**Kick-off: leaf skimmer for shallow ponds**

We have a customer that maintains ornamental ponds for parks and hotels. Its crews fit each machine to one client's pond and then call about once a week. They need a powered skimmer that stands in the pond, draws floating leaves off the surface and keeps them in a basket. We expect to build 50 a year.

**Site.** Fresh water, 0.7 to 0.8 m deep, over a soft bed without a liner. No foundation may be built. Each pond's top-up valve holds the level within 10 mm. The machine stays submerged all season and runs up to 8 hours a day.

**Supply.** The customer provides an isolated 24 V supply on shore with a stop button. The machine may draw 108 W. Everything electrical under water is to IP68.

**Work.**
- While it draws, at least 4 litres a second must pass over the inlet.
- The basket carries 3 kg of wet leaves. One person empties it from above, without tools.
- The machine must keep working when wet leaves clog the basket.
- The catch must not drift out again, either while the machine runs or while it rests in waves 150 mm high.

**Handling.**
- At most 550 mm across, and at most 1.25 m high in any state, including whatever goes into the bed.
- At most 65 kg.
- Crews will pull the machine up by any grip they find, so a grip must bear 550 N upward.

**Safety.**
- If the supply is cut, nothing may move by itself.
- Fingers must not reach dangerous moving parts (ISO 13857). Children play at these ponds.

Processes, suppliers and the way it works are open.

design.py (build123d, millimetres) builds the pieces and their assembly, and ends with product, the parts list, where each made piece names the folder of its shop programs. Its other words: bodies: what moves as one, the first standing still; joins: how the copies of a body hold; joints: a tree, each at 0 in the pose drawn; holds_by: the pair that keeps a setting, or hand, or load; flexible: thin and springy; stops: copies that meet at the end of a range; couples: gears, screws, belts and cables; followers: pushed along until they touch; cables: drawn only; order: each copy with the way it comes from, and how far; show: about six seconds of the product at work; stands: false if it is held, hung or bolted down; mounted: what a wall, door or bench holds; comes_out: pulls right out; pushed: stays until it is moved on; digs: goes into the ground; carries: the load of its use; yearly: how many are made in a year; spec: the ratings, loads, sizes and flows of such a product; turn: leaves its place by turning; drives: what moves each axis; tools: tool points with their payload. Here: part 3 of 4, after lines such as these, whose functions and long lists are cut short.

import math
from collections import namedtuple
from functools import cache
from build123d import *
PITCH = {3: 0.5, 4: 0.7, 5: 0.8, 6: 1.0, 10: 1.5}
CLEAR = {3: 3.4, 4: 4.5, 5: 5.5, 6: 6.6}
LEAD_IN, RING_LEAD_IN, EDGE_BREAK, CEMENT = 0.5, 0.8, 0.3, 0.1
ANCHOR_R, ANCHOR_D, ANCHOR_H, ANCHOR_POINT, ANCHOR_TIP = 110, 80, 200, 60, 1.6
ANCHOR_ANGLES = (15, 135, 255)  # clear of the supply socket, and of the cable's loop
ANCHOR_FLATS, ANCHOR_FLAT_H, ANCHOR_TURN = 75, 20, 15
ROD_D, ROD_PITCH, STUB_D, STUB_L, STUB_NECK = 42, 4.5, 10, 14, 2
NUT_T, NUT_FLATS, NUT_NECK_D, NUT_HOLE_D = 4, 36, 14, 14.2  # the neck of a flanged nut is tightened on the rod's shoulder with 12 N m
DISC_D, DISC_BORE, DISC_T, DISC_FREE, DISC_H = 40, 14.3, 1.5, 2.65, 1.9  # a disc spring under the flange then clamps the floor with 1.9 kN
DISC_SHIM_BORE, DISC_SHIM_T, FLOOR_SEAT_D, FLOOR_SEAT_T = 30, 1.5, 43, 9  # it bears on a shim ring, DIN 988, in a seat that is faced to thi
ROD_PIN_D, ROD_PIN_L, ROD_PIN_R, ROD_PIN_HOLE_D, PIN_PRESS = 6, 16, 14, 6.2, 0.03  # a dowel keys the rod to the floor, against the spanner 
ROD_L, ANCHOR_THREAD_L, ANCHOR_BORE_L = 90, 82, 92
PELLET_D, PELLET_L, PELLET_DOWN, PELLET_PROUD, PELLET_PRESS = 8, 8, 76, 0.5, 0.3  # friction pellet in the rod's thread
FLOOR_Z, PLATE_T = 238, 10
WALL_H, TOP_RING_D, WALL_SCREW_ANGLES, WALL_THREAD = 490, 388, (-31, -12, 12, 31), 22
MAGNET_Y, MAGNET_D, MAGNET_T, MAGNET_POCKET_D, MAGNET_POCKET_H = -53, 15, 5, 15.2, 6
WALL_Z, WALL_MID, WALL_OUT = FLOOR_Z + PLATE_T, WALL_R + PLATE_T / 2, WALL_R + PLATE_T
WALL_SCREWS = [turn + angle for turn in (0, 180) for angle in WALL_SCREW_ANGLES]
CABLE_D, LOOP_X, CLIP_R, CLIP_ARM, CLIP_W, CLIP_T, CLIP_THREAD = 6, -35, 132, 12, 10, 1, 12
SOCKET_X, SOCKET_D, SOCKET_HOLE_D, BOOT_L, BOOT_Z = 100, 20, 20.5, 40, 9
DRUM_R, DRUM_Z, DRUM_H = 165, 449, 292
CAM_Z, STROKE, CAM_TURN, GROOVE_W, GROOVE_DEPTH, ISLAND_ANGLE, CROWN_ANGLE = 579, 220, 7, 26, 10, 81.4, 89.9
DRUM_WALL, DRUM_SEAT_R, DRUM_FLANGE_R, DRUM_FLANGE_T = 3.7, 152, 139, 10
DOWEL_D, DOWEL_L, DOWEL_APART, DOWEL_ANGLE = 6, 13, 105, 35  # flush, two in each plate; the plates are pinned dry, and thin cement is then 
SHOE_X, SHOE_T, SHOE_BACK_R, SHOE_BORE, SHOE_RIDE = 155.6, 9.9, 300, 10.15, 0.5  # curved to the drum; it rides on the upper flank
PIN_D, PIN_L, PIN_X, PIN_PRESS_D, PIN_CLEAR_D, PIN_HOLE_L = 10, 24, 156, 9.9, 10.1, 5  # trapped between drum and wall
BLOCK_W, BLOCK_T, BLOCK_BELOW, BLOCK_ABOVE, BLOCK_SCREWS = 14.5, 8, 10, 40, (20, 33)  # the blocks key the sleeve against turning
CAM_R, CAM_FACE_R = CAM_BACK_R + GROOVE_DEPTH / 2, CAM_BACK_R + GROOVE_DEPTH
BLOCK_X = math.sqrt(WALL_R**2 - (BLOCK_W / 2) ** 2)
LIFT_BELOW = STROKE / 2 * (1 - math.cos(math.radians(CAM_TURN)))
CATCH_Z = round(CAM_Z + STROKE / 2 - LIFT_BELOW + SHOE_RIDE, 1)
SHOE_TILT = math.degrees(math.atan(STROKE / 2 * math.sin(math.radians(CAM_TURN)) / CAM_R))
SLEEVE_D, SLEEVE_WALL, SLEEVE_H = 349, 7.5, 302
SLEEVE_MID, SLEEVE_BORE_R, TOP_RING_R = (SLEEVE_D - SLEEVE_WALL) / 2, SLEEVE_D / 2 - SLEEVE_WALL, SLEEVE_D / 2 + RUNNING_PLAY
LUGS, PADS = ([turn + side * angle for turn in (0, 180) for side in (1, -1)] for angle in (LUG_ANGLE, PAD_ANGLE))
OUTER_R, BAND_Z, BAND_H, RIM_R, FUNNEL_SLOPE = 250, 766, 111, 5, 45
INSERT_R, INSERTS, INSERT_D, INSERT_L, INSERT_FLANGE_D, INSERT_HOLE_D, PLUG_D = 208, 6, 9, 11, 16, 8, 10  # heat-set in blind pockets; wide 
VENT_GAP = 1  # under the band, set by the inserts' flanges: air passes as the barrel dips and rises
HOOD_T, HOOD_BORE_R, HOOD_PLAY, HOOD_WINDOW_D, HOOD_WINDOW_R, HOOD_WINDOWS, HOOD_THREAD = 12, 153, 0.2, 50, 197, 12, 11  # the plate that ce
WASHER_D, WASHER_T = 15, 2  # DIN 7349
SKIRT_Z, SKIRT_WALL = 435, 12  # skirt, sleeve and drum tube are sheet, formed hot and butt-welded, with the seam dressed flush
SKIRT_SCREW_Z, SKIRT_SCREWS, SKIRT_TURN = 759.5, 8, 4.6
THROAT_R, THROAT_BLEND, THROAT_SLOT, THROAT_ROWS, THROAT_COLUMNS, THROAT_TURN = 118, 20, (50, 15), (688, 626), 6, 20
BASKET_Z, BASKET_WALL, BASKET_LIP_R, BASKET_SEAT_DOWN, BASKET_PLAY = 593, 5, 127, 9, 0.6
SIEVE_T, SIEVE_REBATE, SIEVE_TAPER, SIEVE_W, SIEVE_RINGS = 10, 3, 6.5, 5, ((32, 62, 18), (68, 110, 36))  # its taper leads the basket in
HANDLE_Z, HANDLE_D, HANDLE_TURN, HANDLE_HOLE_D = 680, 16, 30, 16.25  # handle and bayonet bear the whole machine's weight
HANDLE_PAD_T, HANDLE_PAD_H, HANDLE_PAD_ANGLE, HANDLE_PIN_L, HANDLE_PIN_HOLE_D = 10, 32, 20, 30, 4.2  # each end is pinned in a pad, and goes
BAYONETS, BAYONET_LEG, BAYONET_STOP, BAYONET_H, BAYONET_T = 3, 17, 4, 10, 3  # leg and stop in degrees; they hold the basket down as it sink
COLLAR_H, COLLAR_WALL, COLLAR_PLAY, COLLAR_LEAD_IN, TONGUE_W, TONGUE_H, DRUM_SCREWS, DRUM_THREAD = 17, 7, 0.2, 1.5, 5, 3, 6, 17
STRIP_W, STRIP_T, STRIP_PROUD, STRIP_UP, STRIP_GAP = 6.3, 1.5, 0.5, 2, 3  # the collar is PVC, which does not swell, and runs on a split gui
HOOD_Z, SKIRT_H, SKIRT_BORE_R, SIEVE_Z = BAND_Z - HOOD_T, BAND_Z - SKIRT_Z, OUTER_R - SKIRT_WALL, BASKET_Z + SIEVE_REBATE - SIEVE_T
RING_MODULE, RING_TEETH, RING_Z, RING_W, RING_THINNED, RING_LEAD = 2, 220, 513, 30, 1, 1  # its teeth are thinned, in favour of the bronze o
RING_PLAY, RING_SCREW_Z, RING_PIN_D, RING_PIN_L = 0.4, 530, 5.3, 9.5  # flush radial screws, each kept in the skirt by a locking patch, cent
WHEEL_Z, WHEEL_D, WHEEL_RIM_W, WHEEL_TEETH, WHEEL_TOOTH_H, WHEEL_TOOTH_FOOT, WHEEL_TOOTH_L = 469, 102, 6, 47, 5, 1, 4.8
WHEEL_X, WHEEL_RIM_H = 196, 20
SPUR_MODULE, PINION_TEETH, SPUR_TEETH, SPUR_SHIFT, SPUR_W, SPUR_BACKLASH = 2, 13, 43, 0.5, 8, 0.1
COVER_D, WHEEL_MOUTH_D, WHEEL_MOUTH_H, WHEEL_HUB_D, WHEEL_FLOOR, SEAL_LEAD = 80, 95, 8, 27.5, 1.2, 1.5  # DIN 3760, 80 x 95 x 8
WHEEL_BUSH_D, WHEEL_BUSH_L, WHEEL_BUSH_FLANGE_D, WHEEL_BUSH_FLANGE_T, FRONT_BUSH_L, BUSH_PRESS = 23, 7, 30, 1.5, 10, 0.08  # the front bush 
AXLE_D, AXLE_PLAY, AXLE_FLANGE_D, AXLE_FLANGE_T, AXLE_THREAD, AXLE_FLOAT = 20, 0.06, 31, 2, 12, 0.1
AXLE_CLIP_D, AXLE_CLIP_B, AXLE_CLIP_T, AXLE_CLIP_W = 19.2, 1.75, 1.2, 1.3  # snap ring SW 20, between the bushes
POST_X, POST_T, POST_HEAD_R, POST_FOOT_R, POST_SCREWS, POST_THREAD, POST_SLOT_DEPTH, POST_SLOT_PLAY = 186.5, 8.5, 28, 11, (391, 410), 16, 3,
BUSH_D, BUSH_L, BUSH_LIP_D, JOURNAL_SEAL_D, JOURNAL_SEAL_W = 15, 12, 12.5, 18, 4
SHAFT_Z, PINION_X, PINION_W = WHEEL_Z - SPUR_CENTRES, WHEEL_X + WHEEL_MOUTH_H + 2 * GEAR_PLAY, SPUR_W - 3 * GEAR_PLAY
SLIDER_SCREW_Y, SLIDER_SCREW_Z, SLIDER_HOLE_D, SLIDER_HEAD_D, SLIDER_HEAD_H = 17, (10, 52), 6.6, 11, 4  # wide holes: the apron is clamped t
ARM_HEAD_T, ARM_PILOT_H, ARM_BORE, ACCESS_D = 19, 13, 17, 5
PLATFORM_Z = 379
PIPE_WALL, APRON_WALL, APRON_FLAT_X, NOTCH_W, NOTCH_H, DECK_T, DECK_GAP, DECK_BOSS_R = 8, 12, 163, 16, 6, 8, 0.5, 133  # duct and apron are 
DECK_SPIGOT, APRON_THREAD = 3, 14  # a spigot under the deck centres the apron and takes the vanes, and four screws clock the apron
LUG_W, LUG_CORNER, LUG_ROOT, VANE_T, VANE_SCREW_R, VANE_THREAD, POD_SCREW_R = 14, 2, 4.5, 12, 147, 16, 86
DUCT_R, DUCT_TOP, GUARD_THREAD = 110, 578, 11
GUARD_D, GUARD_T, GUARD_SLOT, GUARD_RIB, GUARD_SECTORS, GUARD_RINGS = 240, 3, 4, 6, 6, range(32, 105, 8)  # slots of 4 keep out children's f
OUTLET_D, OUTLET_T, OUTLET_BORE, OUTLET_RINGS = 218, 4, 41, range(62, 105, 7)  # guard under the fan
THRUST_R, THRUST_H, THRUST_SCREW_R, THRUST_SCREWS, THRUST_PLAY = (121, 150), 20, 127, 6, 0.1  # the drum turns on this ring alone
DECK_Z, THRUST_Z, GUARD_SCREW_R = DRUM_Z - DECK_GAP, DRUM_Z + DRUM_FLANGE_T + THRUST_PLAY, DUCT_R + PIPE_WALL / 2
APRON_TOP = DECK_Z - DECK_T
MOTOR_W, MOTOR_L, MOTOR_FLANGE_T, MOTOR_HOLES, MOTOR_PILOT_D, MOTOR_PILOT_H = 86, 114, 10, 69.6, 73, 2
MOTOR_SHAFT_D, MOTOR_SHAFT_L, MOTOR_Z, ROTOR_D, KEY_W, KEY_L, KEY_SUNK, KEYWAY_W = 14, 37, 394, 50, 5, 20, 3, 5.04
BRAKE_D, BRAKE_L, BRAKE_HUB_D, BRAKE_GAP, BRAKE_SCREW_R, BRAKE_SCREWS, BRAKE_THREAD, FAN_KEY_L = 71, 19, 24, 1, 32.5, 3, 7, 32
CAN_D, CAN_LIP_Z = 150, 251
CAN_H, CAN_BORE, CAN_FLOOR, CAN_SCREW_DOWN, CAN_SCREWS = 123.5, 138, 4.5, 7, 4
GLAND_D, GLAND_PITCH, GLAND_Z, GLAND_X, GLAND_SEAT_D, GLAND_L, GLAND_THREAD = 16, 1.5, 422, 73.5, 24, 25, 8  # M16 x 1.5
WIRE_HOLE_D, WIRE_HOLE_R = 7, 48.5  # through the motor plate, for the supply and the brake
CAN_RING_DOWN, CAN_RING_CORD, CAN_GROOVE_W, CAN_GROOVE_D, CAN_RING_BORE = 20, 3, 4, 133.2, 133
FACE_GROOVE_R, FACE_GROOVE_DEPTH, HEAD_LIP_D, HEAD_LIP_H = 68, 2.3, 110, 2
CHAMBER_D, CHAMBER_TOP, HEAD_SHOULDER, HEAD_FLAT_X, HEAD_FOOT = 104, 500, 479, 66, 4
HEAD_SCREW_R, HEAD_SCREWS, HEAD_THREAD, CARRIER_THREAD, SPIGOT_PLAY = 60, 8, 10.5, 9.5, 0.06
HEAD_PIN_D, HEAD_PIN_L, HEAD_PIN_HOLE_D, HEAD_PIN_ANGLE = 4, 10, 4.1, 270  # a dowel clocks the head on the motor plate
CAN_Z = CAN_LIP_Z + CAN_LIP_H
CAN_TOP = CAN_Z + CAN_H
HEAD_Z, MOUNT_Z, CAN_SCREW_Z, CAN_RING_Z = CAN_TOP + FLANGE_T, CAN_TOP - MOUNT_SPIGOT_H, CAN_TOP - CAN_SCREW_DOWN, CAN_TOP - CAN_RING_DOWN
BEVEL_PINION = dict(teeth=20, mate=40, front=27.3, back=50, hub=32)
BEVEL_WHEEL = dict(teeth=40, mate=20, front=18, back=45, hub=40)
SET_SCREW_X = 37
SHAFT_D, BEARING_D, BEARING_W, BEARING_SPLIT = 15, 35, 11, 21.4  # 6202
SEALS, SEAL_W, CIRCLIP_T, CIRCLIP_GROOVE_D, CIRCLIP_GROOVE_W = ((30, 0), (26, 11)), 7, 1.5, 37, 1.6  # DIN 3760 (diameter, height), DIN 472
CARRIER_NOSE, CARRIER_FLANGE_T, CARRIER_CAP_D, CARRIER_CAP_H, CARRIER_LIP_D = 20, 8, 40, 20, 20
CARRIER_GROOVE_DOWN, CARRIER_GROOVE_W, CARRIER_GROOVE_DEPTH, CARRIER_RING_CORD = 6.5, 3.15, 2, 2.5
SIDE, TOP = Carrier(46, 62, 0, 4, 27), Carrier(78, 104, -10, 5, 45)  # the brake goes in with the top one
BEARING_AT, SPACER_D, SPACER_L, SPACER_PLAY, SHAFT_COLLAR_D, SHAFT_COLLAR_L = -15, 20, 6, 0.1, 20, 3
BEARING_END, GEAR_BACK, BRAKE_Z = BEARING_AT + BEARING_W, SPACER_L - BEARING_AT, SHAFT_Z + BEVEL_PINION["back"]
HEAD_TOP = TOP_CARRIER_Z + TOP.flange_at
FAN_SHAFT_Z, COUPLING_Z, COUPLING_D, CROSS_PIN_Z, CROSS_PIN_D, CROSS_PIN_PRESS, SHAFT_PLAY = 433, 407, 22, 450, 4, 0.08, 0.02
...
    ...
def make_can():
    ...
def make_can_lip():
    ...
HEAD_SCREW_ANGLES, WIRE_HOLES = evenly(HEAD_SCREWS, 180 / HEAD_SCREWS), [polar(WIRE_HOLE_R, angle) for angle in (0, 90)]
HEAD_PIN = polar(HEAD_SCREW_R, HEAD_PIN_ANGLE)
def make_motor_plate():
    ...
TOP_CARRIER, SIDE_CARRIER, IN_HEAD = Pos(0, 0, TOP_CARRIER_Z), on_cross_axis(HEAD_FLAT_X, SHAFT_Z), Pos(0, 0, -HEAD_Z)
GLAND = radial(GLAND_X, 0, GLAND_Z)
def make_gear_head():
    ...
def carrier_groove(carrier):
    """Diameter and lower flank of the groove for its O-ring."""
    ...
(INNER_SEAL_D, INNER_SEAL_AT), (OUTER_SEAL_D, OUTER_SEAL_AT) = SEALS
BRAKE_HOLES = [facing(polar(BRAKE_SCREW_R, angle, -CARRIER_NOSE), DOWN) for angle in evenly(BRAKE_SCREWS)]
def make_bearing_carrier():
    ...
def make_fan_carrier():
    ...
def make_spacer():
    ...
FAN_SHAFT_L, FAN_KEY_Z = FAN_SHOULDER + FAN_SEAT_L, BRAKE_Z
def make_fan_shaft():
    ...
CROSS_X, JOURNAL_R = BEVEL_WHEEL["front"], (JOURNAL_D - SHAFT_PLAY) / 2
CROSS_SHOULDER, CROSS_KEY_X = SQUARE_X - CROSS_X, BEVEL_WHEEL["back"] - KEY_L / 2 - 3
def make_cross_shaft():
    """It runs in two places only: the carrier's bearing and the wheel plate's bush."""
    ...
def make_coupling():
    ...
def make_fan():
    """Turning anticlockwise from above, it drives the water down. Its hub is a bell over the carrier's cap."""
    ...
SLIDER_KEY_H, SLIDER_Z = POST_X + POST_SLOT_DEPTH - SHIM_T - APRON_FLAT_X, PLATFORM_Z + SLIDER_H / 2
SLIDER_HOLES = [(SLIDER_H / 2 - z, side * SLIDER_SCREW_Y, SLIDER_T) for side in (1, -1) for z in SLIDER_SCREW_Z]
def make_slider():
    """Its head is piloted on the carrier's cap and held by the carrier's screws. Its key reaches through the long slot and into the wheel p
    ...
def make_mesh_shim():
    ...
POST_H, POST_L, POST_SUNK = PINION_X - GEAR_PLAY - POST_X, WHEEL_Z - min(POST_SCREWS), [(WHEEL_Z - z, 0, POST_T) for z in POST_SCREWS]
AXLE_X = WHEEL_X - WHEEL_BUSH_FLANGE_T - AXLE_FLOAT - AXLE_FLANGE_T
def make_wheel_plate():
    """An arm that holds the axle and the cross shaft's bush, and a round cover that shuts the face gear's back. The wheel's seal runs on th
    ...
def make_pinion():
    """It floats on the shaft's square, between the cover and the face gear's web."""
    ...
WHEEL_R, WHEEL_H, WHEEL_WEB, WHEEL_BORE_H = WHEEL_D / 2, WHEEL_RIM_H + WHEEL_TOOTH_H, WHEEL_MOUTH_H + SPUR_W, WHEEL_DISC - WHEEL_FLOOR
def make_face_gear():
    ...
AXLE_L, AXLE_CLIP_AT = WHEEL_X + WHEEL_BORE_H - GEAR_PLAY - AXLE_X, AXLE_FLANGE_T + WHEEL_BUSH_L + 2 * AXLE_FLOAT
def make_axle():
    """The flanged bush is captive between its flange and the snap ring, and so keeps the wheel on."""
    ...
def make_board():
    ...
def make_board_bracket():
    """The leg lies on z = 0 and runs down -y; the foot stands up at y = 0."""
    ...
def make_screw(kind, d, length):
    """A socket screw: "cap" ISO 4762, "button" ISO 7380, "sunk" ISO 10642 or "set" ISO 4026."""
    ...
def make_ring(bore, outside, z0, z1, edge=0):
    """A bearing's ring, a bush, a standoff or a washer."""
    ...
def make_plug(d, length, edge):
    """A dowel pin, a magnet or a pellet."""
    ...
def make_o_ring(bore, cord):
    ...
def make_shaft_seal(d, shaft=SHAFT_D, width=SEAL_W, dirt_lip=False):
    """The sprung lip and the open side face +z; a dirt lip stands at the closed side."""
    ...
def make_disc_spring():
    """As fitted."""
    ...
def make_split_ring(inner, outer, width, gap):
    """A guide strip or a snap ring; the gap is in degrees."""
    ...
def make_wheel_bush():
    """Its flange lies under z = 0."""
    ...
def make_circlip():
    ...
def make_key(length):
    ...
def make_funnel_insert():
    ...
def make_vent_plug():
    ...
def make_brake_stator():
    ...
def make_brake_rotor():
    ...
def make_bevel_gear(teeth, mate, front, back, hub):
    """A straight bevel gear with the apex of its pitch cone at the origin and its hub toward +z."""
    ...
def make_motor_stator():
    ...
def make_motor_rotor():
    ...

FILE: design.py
def make_gland():
    with BuildPart() as gland:
        revolve(profile([(CABLE_D / 2, -GLAND_THREAD), (GLAND_D / 2, -GLAND_THREAD, 1), (GLAND_D / 2, 7), (10.6, 7), (10.6, GLAND_L, 3), (CABLE_D / 2, GLAND_L)]))
        with BuildSketch():
            RegularPolygon(9.5, 6, major_radius=False)
            Circle(CABLE_D / 2, mode=Mode.SUBTRACT)
        extrude(amount=3.5)
    return gland.part


def make_cable_clip():
    """A P-clip that hangs under z = 0, with the cable along x."""
    loop_r = CABLE_D / 2 + CLIP_T
    with BuildPart() as clip:
        with BuildSketch(Plane.YZ):
            with Locations((CLIP_ARM, 0)):
                Rectangle(CLIP_ARM + CLIP_W / 2, CLIP_T, align=(Align.MAX, Align.MAX))
            with Locations((CLIP_ARM, -loop_r)):
                Circle(loop_r)
                Circle(CABLE_D / 2, mode=Mode.SUBTRACT)
        extrude(amount=CLIP_W / 2, both=True)
        Hole(CLEAR[4] / 2)
    return clip.part


def make_supply_socket():
    """Its flange lies on z = 0, and its back is moulded over the lead, with a boot. The shore cable plugs in from below."""
    with BuildPart() as socket:
        revolve(profile([(0, -8), (7.5, -8), (7.5, -PLATE_T - 16), (SOCKET_D / 2, -PLATE_T - 16, 1), (SOCKET_D / 2, 0), (13, 0), (13, 3), (9, 3), (9, 2 * BOOT_Z, 2), (0, 2 * BOOT_Z)]))
        with Locations(facing((0, 0, BOOT_Z), OUTWARD)):
            Cone(CABLE_D - 0.5, CABLE_D / 2 + 1, BOOT_L, align=BASE)
        with PolarLocations(3.8, 3):
            with Locations((0, 0, -8)):
                Cylinder(1, 14, align=HANGING)
        with Locations((-7, 0, -8)):
            Box(2, 2, 16, align=HANGING)
    return socket.part


def make_socket_nut():
    with BuildPart() as nut:
        with BuildSketch():
            RegularPolygon(12, 6, major_radius=False)
            Circle(SOCKET_D / 2, mode=Mode.SUBTRACT)
        extrude(amount=5)
    return nut.part


# Places

SIDES = [Rot(0, 0, 0), Rot(0, 0, 180)]
ANCHORS = [Pos(polar(ANCHOR_R, angle)) for angle in ANCHOR_ANGLES]
CARRIERS = [TOP_CARRIER, SIDE_CARRIER]
BARREL = Rot(0, 0, CAM_TURN)
CATCH = Location(Plane(origin=(BLOCK_X, 0, CATCH_Z), x_dir=UP, z_dir=OUTWARD))
SHOE = Location(Plane(origin=(SHOE_X, 0, CATCH_Z), x_dir=(0, 1, 0), z_dir=(1, 0, 0))) * Rot(0, 0, SHOE_TILT)
BRACKET = Location(Plane(origin=(0, -BRACKET_Y, MOUNT_Z), x_dir=(1, 0, 0), z_dir=(0, -1, 0)))
BOARD = BRACKET * Pos(0, BOARD_MID - MOUNT_Z, STANDOFF_L)
BOARD_POSTS = [BOARD * Pos(i * BOARD_HOLES[0] / 2, j * BOARD_HOLES[1] / 2) for i in (1, -1) for j in (1, -1)]
SLIDER, BASKET, HANDLE = on_cross_axis(APRON_FLAT_X, SLIDER_Z), Rot(0, 0, THROAT_TURN), Pos(0, 0, HANDLE_Z) * Rot(0, 0, THROAT_TURN + HANDLE_TURN)

DRUM, HOOD, POST = BARREL * Pos(0, 0, DRUM_Z), BARREL * Pos(0, 0, HOOD_Z), on_cross_axis(POST_X, WHEEL_Z)
AXLE, WHEEL, JOURNAL = on_cross_axis(AXLE_X, WHEEL_Z), on_cross_axis(WHEEL_X, WHEEL_Z), on_cross_axis(POST_X, SHAFT_Z)
UNDER_BRACKET = [angle for angle in HEAD_SCREW_ANGLES if abs(angle - 270) < 30]
UNDER_HOOD = [facing((place.X, place.Y, HOOD_Z), DOWN) for place in INSERT_PLACES]

if __name__ == "__main__":
    cone, rod, nut, wall, block, shoe, spacer = make_anchor_cone(), make_anchor_rod(), make_anchor_nut(), make_guide_wall(), make_catch_block(), make_catch_shoe(), make_spacer()
    cap_3x6, cap_3x25, cap_4x20, cap_4x35 = (make_screw("cap", *size) for size in ((3, 6), (3, 25), (4, 20), (4, 35)))
    cap_5x16, cap_5x20, cap_5x35, cap_5x40 = (make_screw("cap", 5, length) for length in (16, 20, 35, 40))
    button_4x12, button_5x16, button_5x30 = (make_screw("button", *size) for size in ((4, 12), (5, 16), (5, 30)))
    sunk_4x20, sunk_5x16, sunk_5x20, sunk_5x40, sunk_6x20 = (make_screw("sunk", *size) for size in ((4, 20), (5, 16), (5, 20), (5, 40), (6, 20)))
    vane, pad, island, dowel, lug, insert = make_vane(), make_guide_pad(), make_cam_island(), make_cam_dowel(), make_basket_lug(), make_funnel_insert()
    inner_ring, outer_ring = make_ring(SHAFT_D, BEARING_SPLIT, 0, BEARING_W, 0.3), make_ring(BEARING_SPLIT + 0.1, BEARING_D, 0, BEARING_W, 0.3)
    inner_seal, outer_seal, circlip = make_shaft_seal(INNER_SEAL_D), make_shaft_seal(OUTER_SEAL_D), make_circlip()
    top_ring, side_ring = (Pos(0, 0, z + CARRIER_GROOVE_W / 2) for _, z in map(carrier_groove, (TOP, SIDE)))
    pod_ring, standoff, washer = make_o_ring(CAN_RING_BORE, CAN_RING_CORD), make_ring(3, STANDOFF_D, 0, STANDOFF_L), make_ring(5.3, WASHER_D, 0, WASHER_T)
    pin, pellet, set_5x20 = make_plug(PIN_D, PIN_L, 1), make_plug(PELLET_D + PELLET_PRESS, PELLET_L, 0.3), make_screw("set", 5, 20)
    lower_cam, upper_cam, segment, handle_pad = make_lower_cam(), make_upper_cam(), make_thrust_ring(), make_handle_pad()
    disc_spring, disc_shim, rod_pin = make_disc_spring(), make_ring(DISC_SHIM_BORE, ROD_D, 0, DISC_SHIM_T), make_plug(ROD_PIN_D, ROD_PIN_L, LEAD_IN)
    handle_pin = make_plug(CROSS_PIN_D + CROSS_PIN_PRESS, HANDLE_PIN_L, 0.4)
    assembly = Compound(children=[
        Pos(0, 0, FLOOR_Z) * make_floor(),  # Floor-1
        *[side * Pos(0, 0, WALL_Z) * wall for side in SIDES],  # Guide wall
        Pos(0, 0, WALL_Z + WALL_H) * make_top_ring(),  # Top ring-1
        *[facing(polar(WALL_MID, angle, z), way) * button_5x30 for z, way in ((FLOOR_Z, DOWN), (WALL_Z + WALL_H + PLATE_T, UP)) for angle in WALL_SCREWS],  # Wall screw
        *[place * Pos(0, 0, FLOOR_Z + FLOOR_SEAT_T) * disc_shim for place in ANCHORS],  # Shim ring
        *[place * Pos(0, 0, FLOOR_Z + NUT_NECK_L - DISC_H) * disc_spring for place in ANCHORS],  # Disc spring
        *[place * Pos(0, 0, FLOOR_Z + NUT_NECK_L) * nut for place in ANCHORS],  # Anchor nut
        *[place * ROD_PIN * Pos(0, 0, FLOOR_Z - ROD_PIN_L / 2) * rod_pin for place in ANCHORS],  # Rod dowel
        *[place * Pos(0, 0, FLOOR_Z) * rod for place in ANCHORS],  # Anchor rod
        *[place * radial(ROD_D / 2 + PELLET_PROUD - PELLET_L, 0, FLOOR_Z - PELLET_DOWN) * pellet for place in ANCHORS],  # Friction pellet
        *[place * Rot(0, 0, ANCHOR_TURN) * cone for place in ANCHORS],  # Anchor cone
        Pos(0, MAGNET_Y, WALL_Z - MAGNET_POCKET_H) * make_plug(MAGNET_D, MAGNET_T, 0.2),  # Home magnet-1
        Pos(SOCKET) * make_supply_socket(),  # Supply socket-1
        facing(SOCKET - Vector(0, 0, PLATE_T), DOWN) * make_socket_nut(),  # Socket nut-1
        *[side * CATCH * block for side in SIDES],  # Catch block
        *[side * radial(PIN_X, 0, CATCH_Z) * pin for side in SIDES],  # Catch pin
        *[side * radial(WALL_OUT, 0, CATCH_Z + up) * sunk_5x16 for side in SIDES for up in BLOCK_SCREWS],  # Catch screw
        *[side * SHOE * shoe for side in SIDES],  # Catch shoe

        Pos(0, 0, APRON_TOP) * make_deck(),  # Deck-1
        Pos(0, 0, PLATFORM_Z) * make_apron(),  # Apron-1
        *[Pos(place) * Pos(0, 0, DECK_Z) * sunk_4x20 for place in APRON_SCREWS],  # Apron screw
        *[Pos(0, 0, PLATFORM_Z) * hole * pad for hole in PAD_HOLES],  # Guide pad
        *[Rot(0, 0, angle) * Pos(VANE_R, 0, HEAD_Z + VANE_H / 2) * vane for angle in VANE_ANGLES],  # Vane
        *[Pos(polar(VANE_SCREW_R, angle, DECK_Z)) * sunk_5x20 for angle in VANE_ANGLES],  # Vane screw
        *[facing(polar(POD_SCREW_R, angle, CAN_TOP), DOWN) * cap_5x20 for angle in VANE_ANGLES],  # Pod screw
        Pos(CLIP) * make_cable_clip(),  # Cable clip-1
        facing(CLIP - Vector(0, 0, CLIP_T), DOWN) * button_4x12,  # Clip screw-1
        Pos(0, 0, DECK_Z) * make_duct(),  # Duct-1
        Pos(0, 0, DUCT_TOP) * make_fan_guard(),  # Fan guard-1
        *[Pos(hole) * Pos(0, 0, DUCT_TOP + GUARD_T) * button_4x12 for hole in GUARD_HOLES],  # Guard screw
        *[Rot(0, 0, angle) * Pos(0, 0, DRUM_Z) * segment for angle in THRUST_ANGLES],  # Thrust ring
        *[facing(polar(THRUST_SCREW_R, angle, APRON_TOP - DECK_SPIGOT), DOWN) * cap_5x35 for angle in THRUST_ANGLES],  # Thrust screw
        Pos(0, 0, DECK_Z) * make_sleeve(),  # Sleeve-1
        *[facing(polar(SLEEVE_MID, angle, APRON_TOP), DOWN) * cap_4x20 for angle in LUGS],  # Sleeve screw
        SLIDER * make_slider(),  # Slider-1
        *[SLIDER * Pos(hole) * Pos(0, 0, -SLIDER_HEAD_H) * button_5x16 for hole in SLIDER_HOLES],  # Slider screw
        SLIDER * Pos(0, 0, SLIDER_KEY_H) * make_mesh_shim(),  # Mesh shim-1
        POST * make_wheel_plate(),  # Wheel plate-1
        *[POST * Pos(hole) * sunk_6x20 for hole in POST_SUNK],  # Plate screw
        JOURNAL * make_ring(JOURNAL_D + 0.04, BUSH_D + BUSH_PRESS, POST_H - BUSH_L, POST_H, 0.3),  # Plain bush-1
        JOURNAL * facing((0, 0, JOURNAL_SEAL_W), DOWN) * make_shaft_seal(JOURNAL_SEAL_D, JOURNAL_D, JOURNAL_SEAL_W),  # Journal seal-1
        AXLE * make_axle(),  # Axle-1
        POST * facing((0, 0, 0), DOWN) * make_screw("sunk", 6, 16),  # Axle screw-1
        AXLE * Pos(0, 0, AXLE_CLIP_AT + AXLE_CLIP_W - AXLE_CLIP_T) * make_split_ring(AXLE_CLIP_D / 2, AXLE_CLIP_D / 2 + AXLE_CLIP_B, AXLE_CLIP_T, 10),  # Axle clip-1

        Pos(0, 0, CAN_Z) * make_can(),  # Can-1
        Pos(0, 0, CAN_LIP_Z) * make_can_lip(),  # Can lip-1
        *[radial(CAN_D / 2, angle, CAN_SCREW_Z) * sunk_5x16 for angle in evenly(CAN_SCREWS)],  # Can screw
        GLAND * make_gland(),  # Cable gland-1
        Pos(0, 0, MOUNT_Z) * make_motor_plate(),  # Motor plate-1
        *[Pos(0, 0, z) * pod_ring for z in (CAN_RING_Z, HEAD_Z - FACE_GROOVE_DEPTH / 2)],  # Pod O-ring
        Pos(0, 0, MOTOR_Z) * make_motor_stator(),  # Motor stator-1
        Pos(0, 0, MOTOR_Z) * make_motor_rotor(),  # Motor rotor-1
        *[facing((i * MOTOR_HOLES / 2, j * MOTOR_HOLES / 2, MOTOR_Z - MOTOR_FLANGE_T), DOWN) * cap_5x16 for i in (1, -1) for j in (1, -1)],  # Motor screw
        Pos(0, 0, HEAD_Z) * make_gear_head(),  # Gear head-1
        Pos(HEAD_PIN) * Pos(0, 0, HEAD_Z - HEAD_PIN_L / 2) * make_plug(HEAD_PIN_D, HEAD_PIN_L, LEAD_IN),  # Head dowel-1
        *[facing(polar(HEAD_SCREW_R, angle, MOUNT_Z - BRACKET_T * (angle in UNDER_BRACKET)), DOWN) * cap_5x40 for angle in HEAD_SCREW_ANGLES],  # Head screw
        BRACKET * make_board_bracket(),  # Board bracket-1
        *[place * Pos(0, 0, -STANDOFF_L) * standoff for place in BOARD_POSTS],  # Standoff
        BOARD * make_board(),  # Control board-1
        *[place * Pos(0, 0, BOARD_T) * cap_3x6 for place in BOARD_POSTS],  # Board screw
        TOP_CARRIER * make_fan_carrier(),  # Fan carrier-1
        TOP_CARRIER * top_ring * make_o_ring(carrier_groove(TOP)[0], CARRIER_RING_CORD),  # Fan carrier O-ring-1
        SIDE_CARRIER * make_bearing_carrier(),  # Bearing carrier-1
        SIDE_CARRIER * side_ring * make_o_ring(carrier_groove(SIDE)[0], CARRIER_RING_CORD),  # Carrier O-ring-1
        *[SIDE_CARRIER * hole * Pos(0, 0, CARRIER_FLANGE_T + ARM_HEAD_T) * cap_4x35 for hole in carrier_holes(SIDE)],  # Carrier screw
        Pos(0, 0, HEAD_TOP + CARRIER_FLANGE_T) * make_outlet_guard(),  # Outlet guard-1
        *[TOP_CARRIER * hole * Pos(0, 0, CARRIER_FLANGE_T + OUTLET_T) * cap_5x20 for hole in carrier_holes(TOP)],  # Outlet screw
        *[place * Pos(0, 0, INNER_SEAL_AT) * inner_seal for place in CARRIERS],  # Shaft seal
        *[place * Pos(0, 0, OUTER_SEAL_AT) * outer_seal for place in CARRIERS],  # Outer seal
        *[place * Pos(0, 0, BEARING_AT) * outer_ring for place in CARRIERS],  # Bearing outer ring
        *[place * Pos(0, 0, BEARING_AT) * inner_ring for place in CARRIERS],  # Bearing inner ring
        *[place * Pos(0, 0, BEARING_AT - CIRCLIP_T) * circlip for place in CARRIERS],  # Circlip
        *[place * Pos(0, 0, -GEAR_BACK) * spacer for place in CARRIERS],  # Spacer
        Pos(0, 0, BRAKE_Z) * make_brake_stator(),  # Brake stator-1
        *[TOP_CARRIER * hole * Pos(0, 0, BRAKE_L) * cap_3x25 for hole in BRAKE_HOLES],  # Brake screw

        Pos(0, 0, FAN_SHAFT_Z) * make_fan_shaft(),  # Fan shaft-1
        Pos(0, 0, FAN_KEY_Z) * make_key(FAN_KEY_L),  # Long key-1
        Pos(0, 0, BRAKE_Z) * make_brake_rotor(),  # Brake rotor-1
        Pos(0, 0, SHAFT_Z) * make_bevel_gear(**BEVEL_PINION),  # Bevel pinion-1
        Pos(0, 0, COUPLING_Z) * make_coupling(),  # Coupling-1
        radial(-COUPLING_D / 2 + 1, 0, CROSS_PIN_Z) * make_plug(CROSS_PIN_D + CROSS_PIN_PRESS, COUPLING_D - 2, 0.4),  # Cross pin-1
        Pos(0, 0, FAN_Z) * make_fan(),  # Fan-1
        Pos(0, 0, FAN_Z + FAN_SEAT_L + 0.5) * make_ring(6.4, FAN_WASHER_D, 0, FAN_WASHER_T),  # Fan washer-1
        Pos(0, 0, FAN_Z + FAN_SEAT_L + 0.5 + FAN_WASHER_T) * make_screw("cap", 6, 14),  # Fan screw-1
        on_cross_axis(CROSS_X, SHAFT_Z) * make_cross_shaft(),  # Cross shaft-1
        on_cross_axis(CROSS_KEY_X, SHAFT_Z) * make_key(KEY_L),  # Key-1
        on_cross_axis(0, SHAFT_Z) * make_bevel_gear(**BEVEL_WHEEL),  # Bevel wheel-1
        on_cross_axis(0, SHAFT_Z) * radial(SHAFT_D / 2 + KEY_W - KEY_SUNK + 10, 0, SET_SCREW_X) * make_screw("set", 6, 10),  # Set screw-1
        on_cross_axis(PINION_X, SHAFT_Z) * make_pinion(),  # Pinion-1
        WHEEL * make_face_gear(),  # Face gear-1
        WHEEL * make_wheel_bush(),  # Wheel bush-1
        WHEEL * make_ring(AXLE_D, WHEEL_BUSH_D + BUSH_PRESS, WHEEL_BORE_H - FRONT_BUSH_L, WHEEL_BORE_H, EDGE_BREAK),  # Front bush-1
        WHEEL * make_shaft_seal(WHEEL_MOUTH_D, COVER_D, WHEEL_MOUTH_H, dirt_lip=True),  # Wheel seal-1

        DRUM * make_drum_tube(),  # Drum tube-1
        DRUM * make_drum_flange(),  # Drum flange-1
        *[DRUM * side * lower_cam for side in SIDES],  # Lower cam
        *[DRUM * side * island for side in SIDES],  # Cam island
        *[DRUM * side * upper_cam for side in SIDES],  # Upper cam
        *[DRUM * place * Pos(0, 0, -DOWEL_L - EDGE_BREAK) * dowel for place in DOWELS],  # Cam dowel
        HOOD * make_throat_collar(),  # Throat collar-1
        HOOD * Pos(0, 0, STRIP_Z) * make_split_ring(STRIP_SEAT_R, STRIP_SEAT_R + STRIP_T, STRIP_W, STRIP_GAP),  # Guide strip-1
        HOOD * make_hood_plate(),  # Hood plate-1
        *[HOOD * Pos(place) * Pos(0, 0, HOOD_T) * sunk_5x40 for place in DRUM_SCREW_PLACES],  # Drum screw
        Pos(0, 0, HOOD_Z) * make_funnel(),  # Funnel-1
        *[Pos(0, 0, HOOD_Z) * Pos(place) * insert for place in INSERT_PLACES],  # Funnel insert
        Pos(0, 0, HOOD_Z) * Pos(VENT_PLUG) * make_vent_plug(),  # Vent plug-1
        *[place * washer for place in UNDER_HOOD],  # Funnel washer
        *[place * Pos(0, 0, WASHER_T) * cap_5x20 for place in UNDER_HOOD],  # Funnel screw
        Pos(0, 0, SKIRT_Z) * make_skirt(),  # Skirt-1
        *[radial(OUTER_R, angle, SKIRT_SCREW_Z) * sunk_4x20 for angle in SKIRT_ANGLES],  # Skirt screw
        Pos(0, 0, RING_Z) * make_ring_gear(),  # Ring gear-1
        *[radial(OUTER_R, angle, RING_SCREW_Z) * set_5x20 for angle in SKIRT_ANGLES],  # Ring screw
        BASKET * Pos(0, 0, BASKET_Z) * make_basket_wall(),  # Basket wall-1
        BASKET * Pos(0, 0, LIP_Z) * make_basket_lip(),  # Basket lip-1
        *[BARREL * Rot(0, 0, angle) * Pos(0, 0, BAYONET_Z) * lug for angle in evenly(BAYONETS)],  # Basket lug
        BASKET * Pos(0, 0, SIEVE_Z) * make_sieve(),  # Sieve-1
        HANDLE * on_cross_axis(-HANDLE_L / 2, 0) * make_handle(),  # Handle-1
        *[HANDLE * side * Pos(0, 0, -HANDLE_PAD_H / 2) * handle_pad for side in SIDES],  # Handle pad
        *[HANDLE * side * Pos(HANDLE_PIN_R, 0, -HANDLE_PIN_L / 2) * handle_pin for side in SIDES],  # Handle pin
    ])


def copies(name, *numbers):
    return [f"{name}-{n}" for n in numbers]


def series(name, first, last):
    return copies(name, *range(first, last + 1))


def made(name, material, finish, **more):
    return {name: {"folder": name.lower().replace(" ", "_"), "material": material, "finish": finish, **more}}


def stainless(name):
    return {"bought": name, "material": "stainless steel 316", "finish": "stainless steel"}


def thread(male, d, pitch, z0, z1):
    return {"male": male, "d": d, "pitch": pitch, "from": [0, 0, z0], "to": [0, 0, z1]}


def put(names, way, travel):
    return {"put": [names] if isinstance(names, str) else names, "from": list(way), "travel": travel}


def put_round(name, first, angles, travel, sign=1):
    """Copies that go in one by one along radii."""
    return [put(f"{name}-{first + k}", polar(sign, angle), travel) for k, angle in enumerate(angles)]


def shaft_unit(n, carrier, ring, shaft, inward):
    """A carrier with its seals, shaft and bearing, all put in from the nose."""
    return [{"put": [carrier]}, put(ring, inward, 20), put(f"Outer seal-{n}", inward, 45), put(f"Shaft seal-{n}", inward, 35), put(shaft, inward, 170),
            put([f"Bearing outer ring-{n}", f"Bearing inner ring-{n}"], inward, 110), put(f"Circlip-{n}", inward, 90), put(f"Spacer-{n}", inward, 90)]


def round_can(z, *angles):
    """Points of a lead that runs round the motor."""
    return [["carriage", polar(CAN_BORE / 2 - 7, angle, z), polar(1, angle + 90)] for angle in angles]


def cam_pose(turn):
    """Where the grooves put the lift and the two shoes when the barrel has turned so far."""
    angle = math.radians(turn + CAM_TURN)
    swivel = math.degrees(math.atan(STROKE / 2 * math.sin(angle) / CAM_R)) - SHOE_TILT
    return {"barrel": turn, "lift": round(STROKE / 2 * (1 - math.cos(angle)) - LIFT_BELOW, 2), "catch 1": round(swivel, 2), "catch 2": round(swivel, 2)}


ANCHOR_HOME, ANCHOR_OFF = 360 * (FLOOR_Z - ANCHOR_H) / ROD_PITCH, 360 * (FLOOR_Z - ROD_L - ANCHOR_H - 2) / ROD_PITCH
SWIVEL = math.degrees(math.atan(STROKE / 2 / CAM_R))
VANES, BASKET_LUGS, CAMS = series("Vane", 1, 4), series("Basket lug", 1, BAYONETS), [f"{name}-{n}" for name in ("Upper cam", "Cam island", "Lower cam") for n in (1, 2)]
STEEL, ALUMINIUM, ACETAL, INWARD = "stainless steel 316", "aluminium 6061-T6", "acetal (POM)", (1, 0, 0)
DRUM_GREEN, FUNNEL_GREEN, POD_GREY = "#1f5a1c plastic", "#a2ee7c plastic", "#7d917f anodised"
CLEAR_GREEN, CLEAR_AMBER = "#78dc82 clear", "#eed690 clear"
MOTOR = "stepper motor NEMA 34, 86 x 114, 24 V, 5 A, 8 N m, shaft 14 with key"
BRAKE = "enclosed spring-applied brake 71 x 19, 24 V 7 W, 3.2 N m, bore 15 with keyway"

LOCKED = [("Fan screw-1", "Fan shaft-1"), ("Set screw-1", "Bevel wheel-1"), ("Axle screw-1", "Axle-1"), *[(name, "Slider-1") for name in series("Plate screw", 1, 2)],
          *[(name, "Motor plate-1") for name in series("Motor screw", 1, 4)], *[(name, "Fan carrier-1") for name in series("Brake screw", 1, BRAKE_SCREWS)]]
FACE_RATIO, SPUR_RATIO, BEVEL_RATIO = RING_TEETH / WHEEL_TEETH, SPUR_TEETH / PINION_TEETH, BEVEL_WHEEL["teeth"] / BEVEL_PINION["teeth"]
GUIDE_PADS, CAM_DOWELS, FUNNEL_INSERTS = series("Guide pad", 1, len(PADS)), series("Cam dowel", 1, len(DOWELS)), series("Funnel insert", 1, INSERTS)
SEGMENTS, HANDLE_PADS = series("Thrust ring", 1, THRUST_SCREWS), series("Handle pad", 1, 2)
CARRIER_NAMES, SHAFT_NAMES = ("Fan carrier-1", "Bearing carrier-1"), ("Fan shaft-1", "Cross shaft-1")
LOOP_TOP, LOOP_FOOT = HEAD_Z - CABLE_D / 2 - CLIP_T, WALL_Z + BOOT_Z
LOOP_BEND, LEAD_Z = (LOOP_TOP - LOOP_FOOT) / 2, PLUG_Z + 15

product = {
    "name": "Floating-leaf skimmer",
    "yearly": 50,
    "pieces": {
        **made("Floor", "PC", CLEAR_AMBER),
        **made("Guide wall", "PET", CLEAR_AMBER),
        **made("Top ring", ACETAL, "white plastic"),
        **made("Anchor rod", STEEL, "#6b4f9e paint", threads=[thread(True, ROD_D, ROD_PITCH, -ROD_L, 0), thread(True, STUB_D, PITCH[STUB_D], STUB_NECK, STUB_L)]),
        **made("Anchor nut", STEEL, "#6b4f9e paint", threads=[thread(False, STUB_D, PITCH[STUB_D], -NUT_NECK_L, NUT_T)]),
        **made("Anchor cone", STEEL, "#1746b4 paint", threads=[thread(False, ROD_D, ROD_PITCH, ANCHOR_H, CONE_THREAD_END)]),
        **made("Catch block", ACETAL, "white plastic"),
        **made("Catch shoe", ACETAL, "white plastic"),
        **made("Deck", "PVC", DRUM_GREEN),
        **made("Apron", "PVC", DRUM_GREEN),
        **made("Guide pad", ACETAL, DRUM_GREEN),
        **made("Vane", "PVC", DRUM_GREEN),
        **made("Duct", "PVC", DRUM_GREEN),
        **made("Fan guard", ACETAL, "black plastic"),
        **made("Outlet guard", "aluminium 5052-H32", POD_GREY),
        **made("Thrust ring", ACETAL, "white plastic"),
        **made("Sleeve", "PET", "clear"),
        **made("Slider", ALUMINIUM, "#1f5a1c anodised"),
        **made("Mesh shim", "aluminium 5052-H32", "aluminium"),
        **made("Wheel plate", ALUMINIUM, "#1f5a1c anodised"),
        **made("Axle", STEEL, "stainless steel"),
        **made("Can", ALUMINIUM, POD_GREY),
        **made("Can lip", "rubber EPDM", "#7d917f rubber"),
        **made("Motor plate", ALUMINIUM, POD_GREY),
        **made("Gear head", ALUMINIUM, POD_GREY),
        **made("Bearing carrier", ALUMINIUM, POD_GREY),
        **made("Fan carrier", ALUMINIUM, POD_GREY),
        **made("Board bracket", "aluminium 5052-H32", "aluminium"),
        **made("Control board", "FR4", "green plastic"),
        **made("Spacer", STEEL, "stainless steel"),
        **made("Fan shaft", STEEL, "chrome"),
        **made("Coupling", STEEL, "stainless steel"),
        **made("Fan", "PA12", "black plastic"),
        **made("Cross shaft", STEEL, "chrome"),
        **made("Pinion", "stainless steel 420", "stainless steel"),
        **made("Face gear", "phosphor bronze", "#62b843 paint"),
        **made("Drum tube", "ABS", DRUM_GREEN),
        **made("Drum flange", "ABS", DRUM_GREEN),
        **made("Lower cam", "ABS", DRUM_GREEN),
        **made("Cam island", "ABS", DRUM_GREEN),
        **made("Upper cam", "ABS", DRUM_GREEN),
        **made("Cam dowel", "ABS", DRUM_GREEN),
        **made("Throat collar", "PVC", DRUM_GREEN),
        **made("Hood plate", "PVC", CLEAR_GREEN),
        **made("Funnel", "HDPE", FUNNEL_GREEN),
        **made("Skirt", "PET", CLEAR_GREEN),
        **made("Ring gear", STEEL, "#cde862 paint"),
        **made("Basket wall", "ABS", FUNNEL_GREEN),
        **made("Basket lip", "ABS", FUNNEL_GREEN),
        **made("Basket lug", "ABS", FUNNEL_GREEN),
        **made("Sieve", "ABS", FUNNEL_GREEN),
        **made("Handle", ALUMINIUM, "#a2ee7c anodised"),
        **made("Handle pad", "ABS", FUNNEL_GREEN),
        "Motor stator": {"bought": MOTOR, "finish": "black paint", "material": "steel", "grams": 2700},
        "Motor rotor": {"bought": MOTOR, "finish": "steel", "material": "steel", "grams": 1100},
        "Brake stator": {"bought": BRAKE, "finish": "zinc steel", "material": "steel", "grams": 360},
        "Brake rotor": {"bought": BRAKE, "finish": "steel", "material": "steel", "grams": 50},
        "Bevel pinion": {"bought": "straight bevel gear module 2, 20 teeth, bore 15 with keyway, greased", "finish": "blackened steel", "material": "steel C45", "grams": 120},
        "Bevel wheel": {"bought": "straight bevel gear module 2, 40 teeth, bore 15 with keyway, greased", "finish": "blackened steel", "material": "steel C45", "grams": 470,
                        "threads": [{"male": False, "d": 6, "pitch": PITCH[6], "from": [BEVEL_WHEEL["hub"] / 2, 0, SET_SCREW_X], "to": [SHAFT_D / 2 + KEY_W - KEY_SUNK, 0, SET_SCREW_X]}]},
        "Bearing outer ring": {"bought": "BEARING 6202"},
        "Bearing inner ring": {"bought": "BEARING 6202"},
        "Shaft seal": {"bought": "shaft seal DIN 3760 15 x 30 x 7, NBR, stainless spring", "finish": "black rubber", "material": "rubber NBR", "grams": 6},
        "Outer seal": {"bought": "shaft seal DIN 3760 15 x 26 x 7, NBR, stainless spring", "finish": "black rubber", "material": "rubber NBR", "grams": 4},
        "Circlip": {"bought": "circlip DIN 472 35 x 1.5", "finish": "blackened steel", "material": "spring steel", "grams": 3, "flexible": True},
        "Wheel seal": {"bought": "shaft seal DIN 3760 AS 80 x 95 x 8, with dirt lip, NBR, stainless spring", "finish": "black rubber", "material": "rubber NBR", "grams": 28},
        "Journal seal": {"bought": "shaft seal 12 x 18 x 4, NBR, stainless spring", "finish": "black rubber", "material": "rubber NBR", "grams": 1},
        "Guide strip": {"bought": "PTFE guide strip 6.3 x 1.5, cut to length", "finish": "black plastic", "material": "PTFE", "grams": 21, "flexible": True},
        "Disc spring": {"bought": f"disc spring {DISC_D} x {DISC_BORE} x {DISC_T}, stainless, free height {DISC_FREE}", "finish": "stainless steel", "material": "stainless spring steel 301", "grams": 13},
        "Shim ring": {"bought": "shim ring DIN 988 30 x 42 x 1.5", "finish": "stainless steel", "material": STEEL, "grams": 8},
        "Axle clip": {"bought": "snap ring SW 20 x 1.2, stainless", "finish": "stainless steel", "material": "stainless spring steel 301", "grams": 1, "flexible": True},
        "Key": {"bought": "parallel key DIN 6885 A 5 x 5 x 20, A4", "finish": "stainless steel", "material": STEEL, "grams": 4},
        "Long key": {"bought": "parallel key DIN 6885 A 5 x 5 x 32, A4", "finish": "stainless steel", "material": STEEL, "grams": 6},
        "Plain bush": {"bought": "polymer plain bush 12 x 15 x 12", "finish": "grey plastic", "material": ACETAL, "grams": 1},
        "Wheel bush": {"bought": "flanged polymer plain bush 20 x 23 x 7", "finish": "grey plastic", "material": ACETAL, "grams": 1.6},
        "Front bush": {"bought": "polymer plain bush 20 x 23 x 10", "finish": "grey plastic", "material": ACETAL, "grams": 1.5},
        **{name: {"bought": f"ORING {size}", "material": "rubber NBR"} for name, size in {
            "Pod O-ring": "133x3", "Carrier O-ring": "42x2.5", "Fan carrier O-ring": "74x2.5"}.items()},
        "Cable gland": {"bought": "cable gland M16 x 1.5, IP68, with O-ring", "finish": "black plastic", "material": "PA6", "grams": 7, "threads": [thread(True, GLAND_D, GLAND_PITCH, 0, -GLAND_THREAD)]},
        "Cable clip": {"bought": "P-clip for a 6 mm cable", "finish": "black plastic", "material": "PA6", "grams": 0.5},
        "Supply socket": {"bought": "keyed panel connector, 3 poles, 24 V 10 A, IP68, M20, moulded at right angles on a continuous-flex PUR lead", "finish": "black plastic", "material": "PA6", "grams": 25,
                          "threads": [thread(True, SOCKET_D, GLAND_PITCH, 0, -PLATE_T - 16)]},
        "Socket nut": {"bought": "lock nut M20 x 1.5", "finish": "black plastic", "material": "PA6", "grams": 2, "threads": [thread(False, SOCKET_D, GLAND_PITCH, 0, 5)]},
        "Home magnet": {"bought": "MAGNET 15x5"},
        "Friction pellet": {"bought": "thread-locking pellet 8 x 8", "finish": "yellow plastic", "material": "TPU", "grams": 0.5},
        "Cross pin": {"bought": "coiled spring pin ISO 8750 4 x 20", "finish": "stainless steel", "material": "stainless steel 304", "grams": 1.5},
        "Handle pin": {"bought": "coiled spring pin ISO 8750 4 x 30", "finish": "stainless steel", "material": "stainless steel 304", "grams": 2.2},
        "Funnel insert": {"bought": "blind heat-set insert M5, knurled, with flange", "finish": "stainless steel", "material": STEEL, "grams": 5.5,
                          "threads": [thread(False, 5, PITCH[5], -VENT_GAP, INSERT_L - 2)]},
        "Vent plug": {"bought": "spin-weld plug 10", "finish": FUNNEL_GREEN, "material": "HDPE", "grams": 0.5},
        "Fan washer": {"bought": "large washer ISO 7093 6", "finish": "stainless steel", "material": STEEL, "grams": 3},
        "Funnel washer": {"bought": "heavy washer DIN 7349 5", "finish": "stainless steel", "material": STEEL, "grams": 2.5},
        "Standoff": {"bought": "STANDOFF M3x6"},
        **{name: stainless(size) for name, size in {
            "Catch pin": "ISO2338 10x24", "Rod dowel": "ISO2338 6x16", "Head dowel": "ISO2338 4x10", "Set screw": "ISO4026 M6x10",
            "Ring screw": "ISO4026 M5x20 with polyamide locking patch DIN 267-28 at the socket end",
            "Wall screw": "ISO7380 M5x30", "Catch screw": "ISO10642 M5x16", "Guard screw": "ISO7380 M4x12", "Clip screw": "ISO7380 M4x12",
            "Can screw": "ISO10642 M5x16", "Slider screw": "ISO7380 M5x16", "Vane screw": "ISO10642 M5x20", "Drum screw": "ISO10642 M5x40",
            "Plate screw": "ISO10642 M6x20", "Axle screw": "ISO10642 M6x16", "Skirt screw": "ISO10642 M4x20", "Apron screw": "ISO10642 M4x20",
            "Pod screw": "ISO4762 M5x20", "Funnel screw": "ISO4762 M5x20", "Carrier screw": "ISO4762 M4x35", "Motor screw": "ISO4762 M5x16",
            "Thrust screw": "ISO4762 M5x35", "Head screw": "ISO4762 M5x40", "Brake screw": "ISO4762 M3x25", "Sleeve screw": "ISO4762 M4x20",
            "Outlet screw": "ISO4762 M5x20", "Board screw": "ISO4762 M3x6", "Fan screw": "ISO4762 M6x14"}.items()},
    },
    "bodies": {
        "frame": ["Floor-1"],
        "carriage": ["Deck-1", "Apron-1", *series("Apron screw", 1, 4), *GUIDE_PADS, *VANES, *series("Vane screw", 1, 4), "Duct-1", *series("Pod screw", 1, 4), "Cable clip-1", "Clip screw-1", "Fan guard-1", *series("Guard screw", 1, 4),
                     *SEGMENTS, *series("Thrust screw", 1, THRUST_SCREWS), "Sleeve-1", *series("Sleeve screw", 1, 4), "Slider-1", *series("Slider screw", 1, 4),
                     "Mesh shim-1", "Wheel plate-1", *series("Plate screw", 1, 2), "Plain bush-1", "Journal seal-1", "Axle-1", "Axle screw-1", "Axle clip-1",
                     "Can-1", "Can lip-1", *series("Can screw", 1, CAN_SCREWS), "Cable gland-1", "Motor plate-1",
                     *series("Pod O-ring", 1, 2), "Motor stator-1", *series("Motor screw", 1, 4), "Gear head-1", "Head dowel-1", *series("Head screw", 1, HEAD_SCREWS), "Board bracket-1",
                     *series("Standoff", 1, 4), "Control board-1", *series("Board screw", 1, 4), *CARRIER_NAMES, "Fan carrier O-ring-1", "Carrier O-ring-1",
                     *series("Carrier screw", 1, 4), "Outlet guard-1", *series("Outlet screw", 1, 4), *series("Shaft seal", 1, 2), *series("Outer seal", 1, 2),
                     *series("Bearing outer ring", 1, 2), *series("Circlip", 1, 2), "Brake stator-1", *series("Brake screw", 1, BRAKE_SCREWS)],
        "barrel": ["Drum tube-1", "Drum flange-1", *CAMS, *CAM_DOWELS, "Throat collar-1", "Guide strip-1", "Hood plate-1", *series("Drum screw", 1, DRUM_SCREWS), "Funnel-1", *FUNNEL_INSERTS, "Vent plug-1",
                   *series("Funnel washer", 1, INSERTS), *series("Funnel screw", 1, INSERTS), "Skirt-1", *series("Skirt screw", 1, SKIRT_SCREWS), "Ring gear-1", *series("Ring screw", 1, SKIRT_SCREWS),
                   "Basket wall-1", "Basket lip-1", *BASKET_LUGS, "Sieve-1", "Handle-1", *HANDLE_PADS, *series("Handle pin", 1, 2)],
        "side wheel": ["Face gear-1", "Wheel bush-1", "Front bush-1", "Wheel seal-1"],
        "cross shaft": ["Cross shaft-1", "Bevel wheel-1", "Key-1", "Set screw-1", "Spacer-2", "Bearing inner ring-2", "Pinion-1"],
        "fan rotor": ["Motor rotor-1", "Coupling-1", "Cross pin-1", "Fan shaft-1", "Bevel pinion-1", "Brake rotor-1", "Long key-1", "Spacer-1", "Bearing inner ring-1", "Fan-1", "Fan washer-1", "Fan screw-1"],
        **{f"shoe {n}": [f"Catch shoe-{n}"] for n in (1, 2)},
        **{f"anchor {n}": [f"Anchor cone-{n}"] for n in (1, 2, 3)},
    },
    "joins": [
        *[[name, "Deck-1", "glue"] for name in ("Apron-1", "Duct-1", *VANES)],  # solvent cement, PVC to PVC and ABS to ABS
        *[[name, "Drum tube-1", "glue"] for name in ("Drum flange-1", *CAMS, *CAM_DOWELS)],
        *[[name, "Basket wall-1", "glue"] for name in ("Basket lip-1", *BASKET_LUGS, "Sieve-1", *HANDLE_PADS)],
        ["Home magnet-1", "Floor-1", "glue"],  # epoxy, which also covers the magnet
        *[[f"Anchor rod-{n}", f"Anchor nut-{n}", "glue"] for n in (1, 2, 3)],  # threadlocker, on threads that are masked from the coat
        ["Can lip-1", "Can-1", "glue"],  # contact adhesive
        *[[screw, work, "glue"] for screw, work in LOCKED],  # threadlocker; flats, keys and spigots carry the loads
        *[[name, "Throat collar-1", "snap"] for name in BASKET_LUGS],
        *[[name, "Wheel plate-1", "press"] for name in ("Plain bush-1", "Journal seal-1")],
        *[[name, "Face gear-1", "press"] for name in ("Wheel bush-1", "Front bush-1", "Wheel seal-1")],
        ["Axle clip-1", "Axle-1", "snap"], ["Guide strip-1", "Throat collar-1", "snap"], ["Head dowel-1", "Gear head-1", "press"],
        *[[name, "Handle-1", "press"] for name in series("Handle pin", 1, 2)],
        *[[name, "Apron-1", "press"] for name in GUIDE_PADS],
        *[["Cross pin-1", name, "press"] for name in ("Coupling-1", "Fan shaft-1")],
        *[[f"Catch pin-{n}", f"Catch block-{n}", "press"] for n in (1, 2)],
        *[[f"{name}-{n}", f"Anchor rod-{n}", "press"] for n in (1, 2, 3) for name in ("Friction pellet", "Rod dowel")],
        *[[f"{name}-{n}", carrier, how] for n, carrier in enumerate(CARRIER_NAMES, 1) for name, how in (("Shaft seal", "press"), ("Outer seal", "press"), ("Bearing outer ring", "press"), ("Circlip", "snap"))],
        *[[f"Bearing inner ring-{n}", shaft, "press"] for n, shaft in enumerate(SHAFT_NAMES, 1)],
        *[[name, "Board bracket-1", "press"] for name in series("Standoff", 1, 4)],
        *[[name, "Funnel-1", "press"] for name in FUNNEL_INSERTS], ["Vent plug-1", "Funnel-1", "weld"],
    ],
    "joints": [
        {"name": "lift", "type": "slide", "on": "frame", "moves": "carriage", "at": [0, 0, DRUM_Z + SLEEVE_H / 2], "axis": UP, "range": [-LIFT_BELOW, STROKE - LIFT_BELOW]},
        {"name": "barrel", "type": "hinge", "on": "carriage", "moves": "barrel", "at": [0, 0, DRUM_Z + DRUM_FLANGE_T / 2], "axis": UP},
        {"name": "side wheel", "type": "hinge", "on": "carriage", "moves": "side wheel", "at": [-PINION_X, 0, WHEEL_Z], "axis": INWARD},
        {"name": "cross shaft", "type": "hinge", "on": "carriage", "moves": "cross shaft", "at": [-HEAD_FLAT_X, 0, SHAFT_Z], "axis": INWARD},
        {"name": "fan", "type": "hinge", "on": "carriage", "moves": "fan rotor", "at": [0, 0, HEAD_TOP], "axis": UP},
        *[{"name": f"catch {n}", "type": "hinge", "on": "frame", "moves": f"shoe {n}", "at": [side * CAM_R, 0, CATCH_Z], "axis": [side, 0, 0],
           "range": [-SWIVEL - SHOE_TILT, SWIVEL - SHOE_TILT]} for n, side in ((1, 1), (2, -1))],
        *[{"name": f"anchor {n}", "type": "screw", "on": "frame", "moves": f"anchor {n}", "at": list(polar(ANCHOR_R, angle, ANCHOR_H)), "axis": UP, "pitch": ROD_PITCH,
           "range": [ANCHOR_OFF, ANCHOR_HOME], "comes_out": True, "holds_by": [f"Friction pellet-{n}", f"Anchor cone-{n}"]} for n, angle in enumerate(ANCHOR_ANGLES, 1)],
    ],
    "stops": [{"joint": f"anchor {n}", "at": ANCHOR_HOME, "between": [f"Anchor cone-{n}", "Floor-1"]} for n in (1, 2, 3)],
    "couples": [
        {"follows": "side wheel", "drive": "barrel", "ratio": FACE_RATIO, "between": ["Face gear-1", "Ring gear-1"]},
        {"follows": "cross shaft", "drive": "side wheel", "ratio": SPUR_RATIO, "between": ["Pinion-1", "Face gear-1"]},
        {"follows": "fan", "drive": "cross shaft", "ratio": BEVEL_RATIO, "between": ["Bevel pinion-1", "Bevel wheel-1"]},
    ],
    # The lift rides on both shoes, on either flank of all six cam plates; the shoes turn freely on their pins, and the grooves set their range
    "followers": [{"joint": "lift", "between": ["Upper cam-1", "Catch shoe-1"], "pushed": True},
                  *[{"joint": f"catch {n}", "between": [f"Catch shoe-{n}", *CAMS], "pushed": True} for n in (1, 2)]],
    # 31:1 at 78%, after 0.55 N m for fan and seals. The motor's 3.1 N m at 182 rpm give 61 N m at 5.9 rpm; 4.7 at 120 rpm give 100; 5.6 from rest give 122.
    # The barrel keeps 182 rpm for 47 degrees from the bottom, until its rim is out, and then rises at those 120. With a full basket that drains, the lift carries 230 N and asks 50 to 65 N m, at a friction of 0.15 to 0.2 on acetal and PTFE.
    # A clogged basket traps 16.3 litres: 325 N at 165 of lift, which ask 83 N m, and 375 N at the top, where the groove is level.
    # It is not made to run dry, when it carries 420 N. That weight turns the motor with 1.5 N m at most, and the brake holds 3.2.
    # The barrel sinks by its own weight, so the controller then cuts the current to 20 N m: the motor stalls on what is caught, and the missed home pulse sends it back up.
    "drives": [{"joint": "barrel", "by": ["Motor stator-1", "Motor rotor-1"], "rated": 60, "peak": 115, "speed": 35, "brake": True}],
    # With the water 25 over the lowest rim, the fan draws about 5 litres a second over the lip and through the basket.
    "tools": [{"on": "Sieve-1", "at": [0, 0, SIEVE_Z + SIEVE_T], "payload_kg": 3}],
    # Rails: 24 V, 4.5 A from an isolated, fused shore supply, whose latching stop button cuts it and so lets the brake close; 5 V, 30 mA from the board's regulator.
    # Supply: floor socket, 3 x 0.75 mm2 loop, gland, keyed plug J1, fuse. Its third core, sensed at 5 V, tells the shore supply of a leak or a jam.
    # Motor: two H-bridges on the board, 5 A peak a phase, keyed plug J2, 4 x 1 mm2. Brake: transistor Q1, 0.3 A, keyed plug J5; it lifts while the bridges are awake.
    # Release: with the drive stopped, a hold-to-run button on shore puts 24 V on the third core, which lifts the brake alone, through D3 and Q3; the barrel can then be turned up by hand.
    # R9 limits the current of the alarm output, Q2, which may be on meanwhile.
    # The magnetic switch over the home magnet and the leak probe are on the board's lower edge, on inputs of its controller. There is no encoder.
    "cables": [
        {"d": CABLE_D, "finish": "black rubber", "through": [  # the loop is 445 long, and bends no tighter than 7.5 diameters
            ["frame", (SOCKET_X - BOOT_L, SOCKET.Y, LOOP_FOOT), OUTWARD], ["frame", (LOOP_X, SOCKET.Y, LOOP_FOOT), OUTWARD],
            ["carriage", (LOOP_X - LOOP_BEND, SOCKET.Y, LOOP_FOOT + LOOP_BEND), UP], ["carriage", (LOOP_X, SOCKET.Y, LOOP_TOP), INWARD],
            ["carriage", (CLIP.X + CLIP_W / 2, SOCKET.Y, LOOP_TOP), INWARD], ["carriage", (GLAND_X + 2 * GLAND_L, CLIP.Y - CLIP_ARM, LOOP_TOP), (0, -1, 0)],
            ["carriage", (GLAND_X + 2 * GLAND_L, GLAND_L, GLAND_Z), (0, -1, 0)], ["carriage", (GLAND_X + GLAND_L, 0, GLAND_Z), OUTWARD], ["carriage", (GLAND_X - GLAND_THREAD, 0, GLAND_Z), OUTWARD]]},
        {"d": 3.5, "finish": "red plastic", "through": [["carriage", (GLAND_X - GLAND_THREAD, 0, GLAND_Z), OUTWARD], ["carriage", (WIRE_HOLE_R + 12, 0, GLAND_Z), OUTWARD],
                                                        ["carriage", (WIRE_HOLE_R, 0, GLAND_Z - 12), DOWN], ["carriage", (WIRE_HOLE_R, 0, MOUNT_Z), DOWN],
                                                        *round_can(LEAD_Z, 30, 90, 135, 180, 225), ["carriage", (SUPPLY_PLUG_X - 15, PLUG_FRONT, LEAD_Z), INWARD],
                                                        ["carriage", (SUPPLY_PLUG_X, PLUG_FRONT, PLUG_Z), DOWN]]},
        {"d": 2.5, "finish": "white plastic", "through": [["carriage", (0, BRAKE_D / 2, CHAMBER_TOP - 5), (0, 1, 0)], ["carriage", (0, WIRE_HOLE_R, CHAMBER_TOP - 18), DOWN],
                                                          ["carriage", (0, WIRE_HOLE_R, MOUNT_Z), DOWN], *round_can(LEAD_Z + 5, 115, 135, 180, 225),
                                                          ["carriage", (BRAKE_PLUG_X - 15, PLUG_FRONT, LEAD_Z + 5), INWARD], ["carriage", (BRAKE_PLUG_X, PLUG_FRONT, PLUG_Z), DOWN]]},
        {"d": 4.5, "finish": "black plastic", "through": [["carriage", (MOTOR_W / 2, 0, MOTOR_Z - MOTOR_L + 20), INWARD], ["carriage", (59, 0, MOTOR_Z - MOTOR_L + 38), UP],
                                                          ["carriage", (56, -22, LEAD_Z + 2), (-0.3, -1, 0.3)], ["carriage", (32, -53, LEAD_Z + 5), (-1, -0.4, 0)],
                                                          ["carriage", (MOTOR_PLUG_X, PLUG_FRONT, PLUG_Z), DOWN]]},
    ],
    "order": [
        {"group": "fan unit", "steps": [*shaft_unit(1, "Fan carrier-1", "Fan carrier O-ring-1", "Fan shaft-1", DOWN), put("Long key-1", INWARD, 10),
                                        put(["Brake stator-1", "Brake rotor-1"], DOWN, 80), put(series("Brake screw", 1, BRAKE_SCREWS), DOWN, 30),
                                        put("Bevel pinion-1", DOWN, 90), put("Coupling-1", DOWN, 50), put("Cross pin-1", INWARD, 25)]},
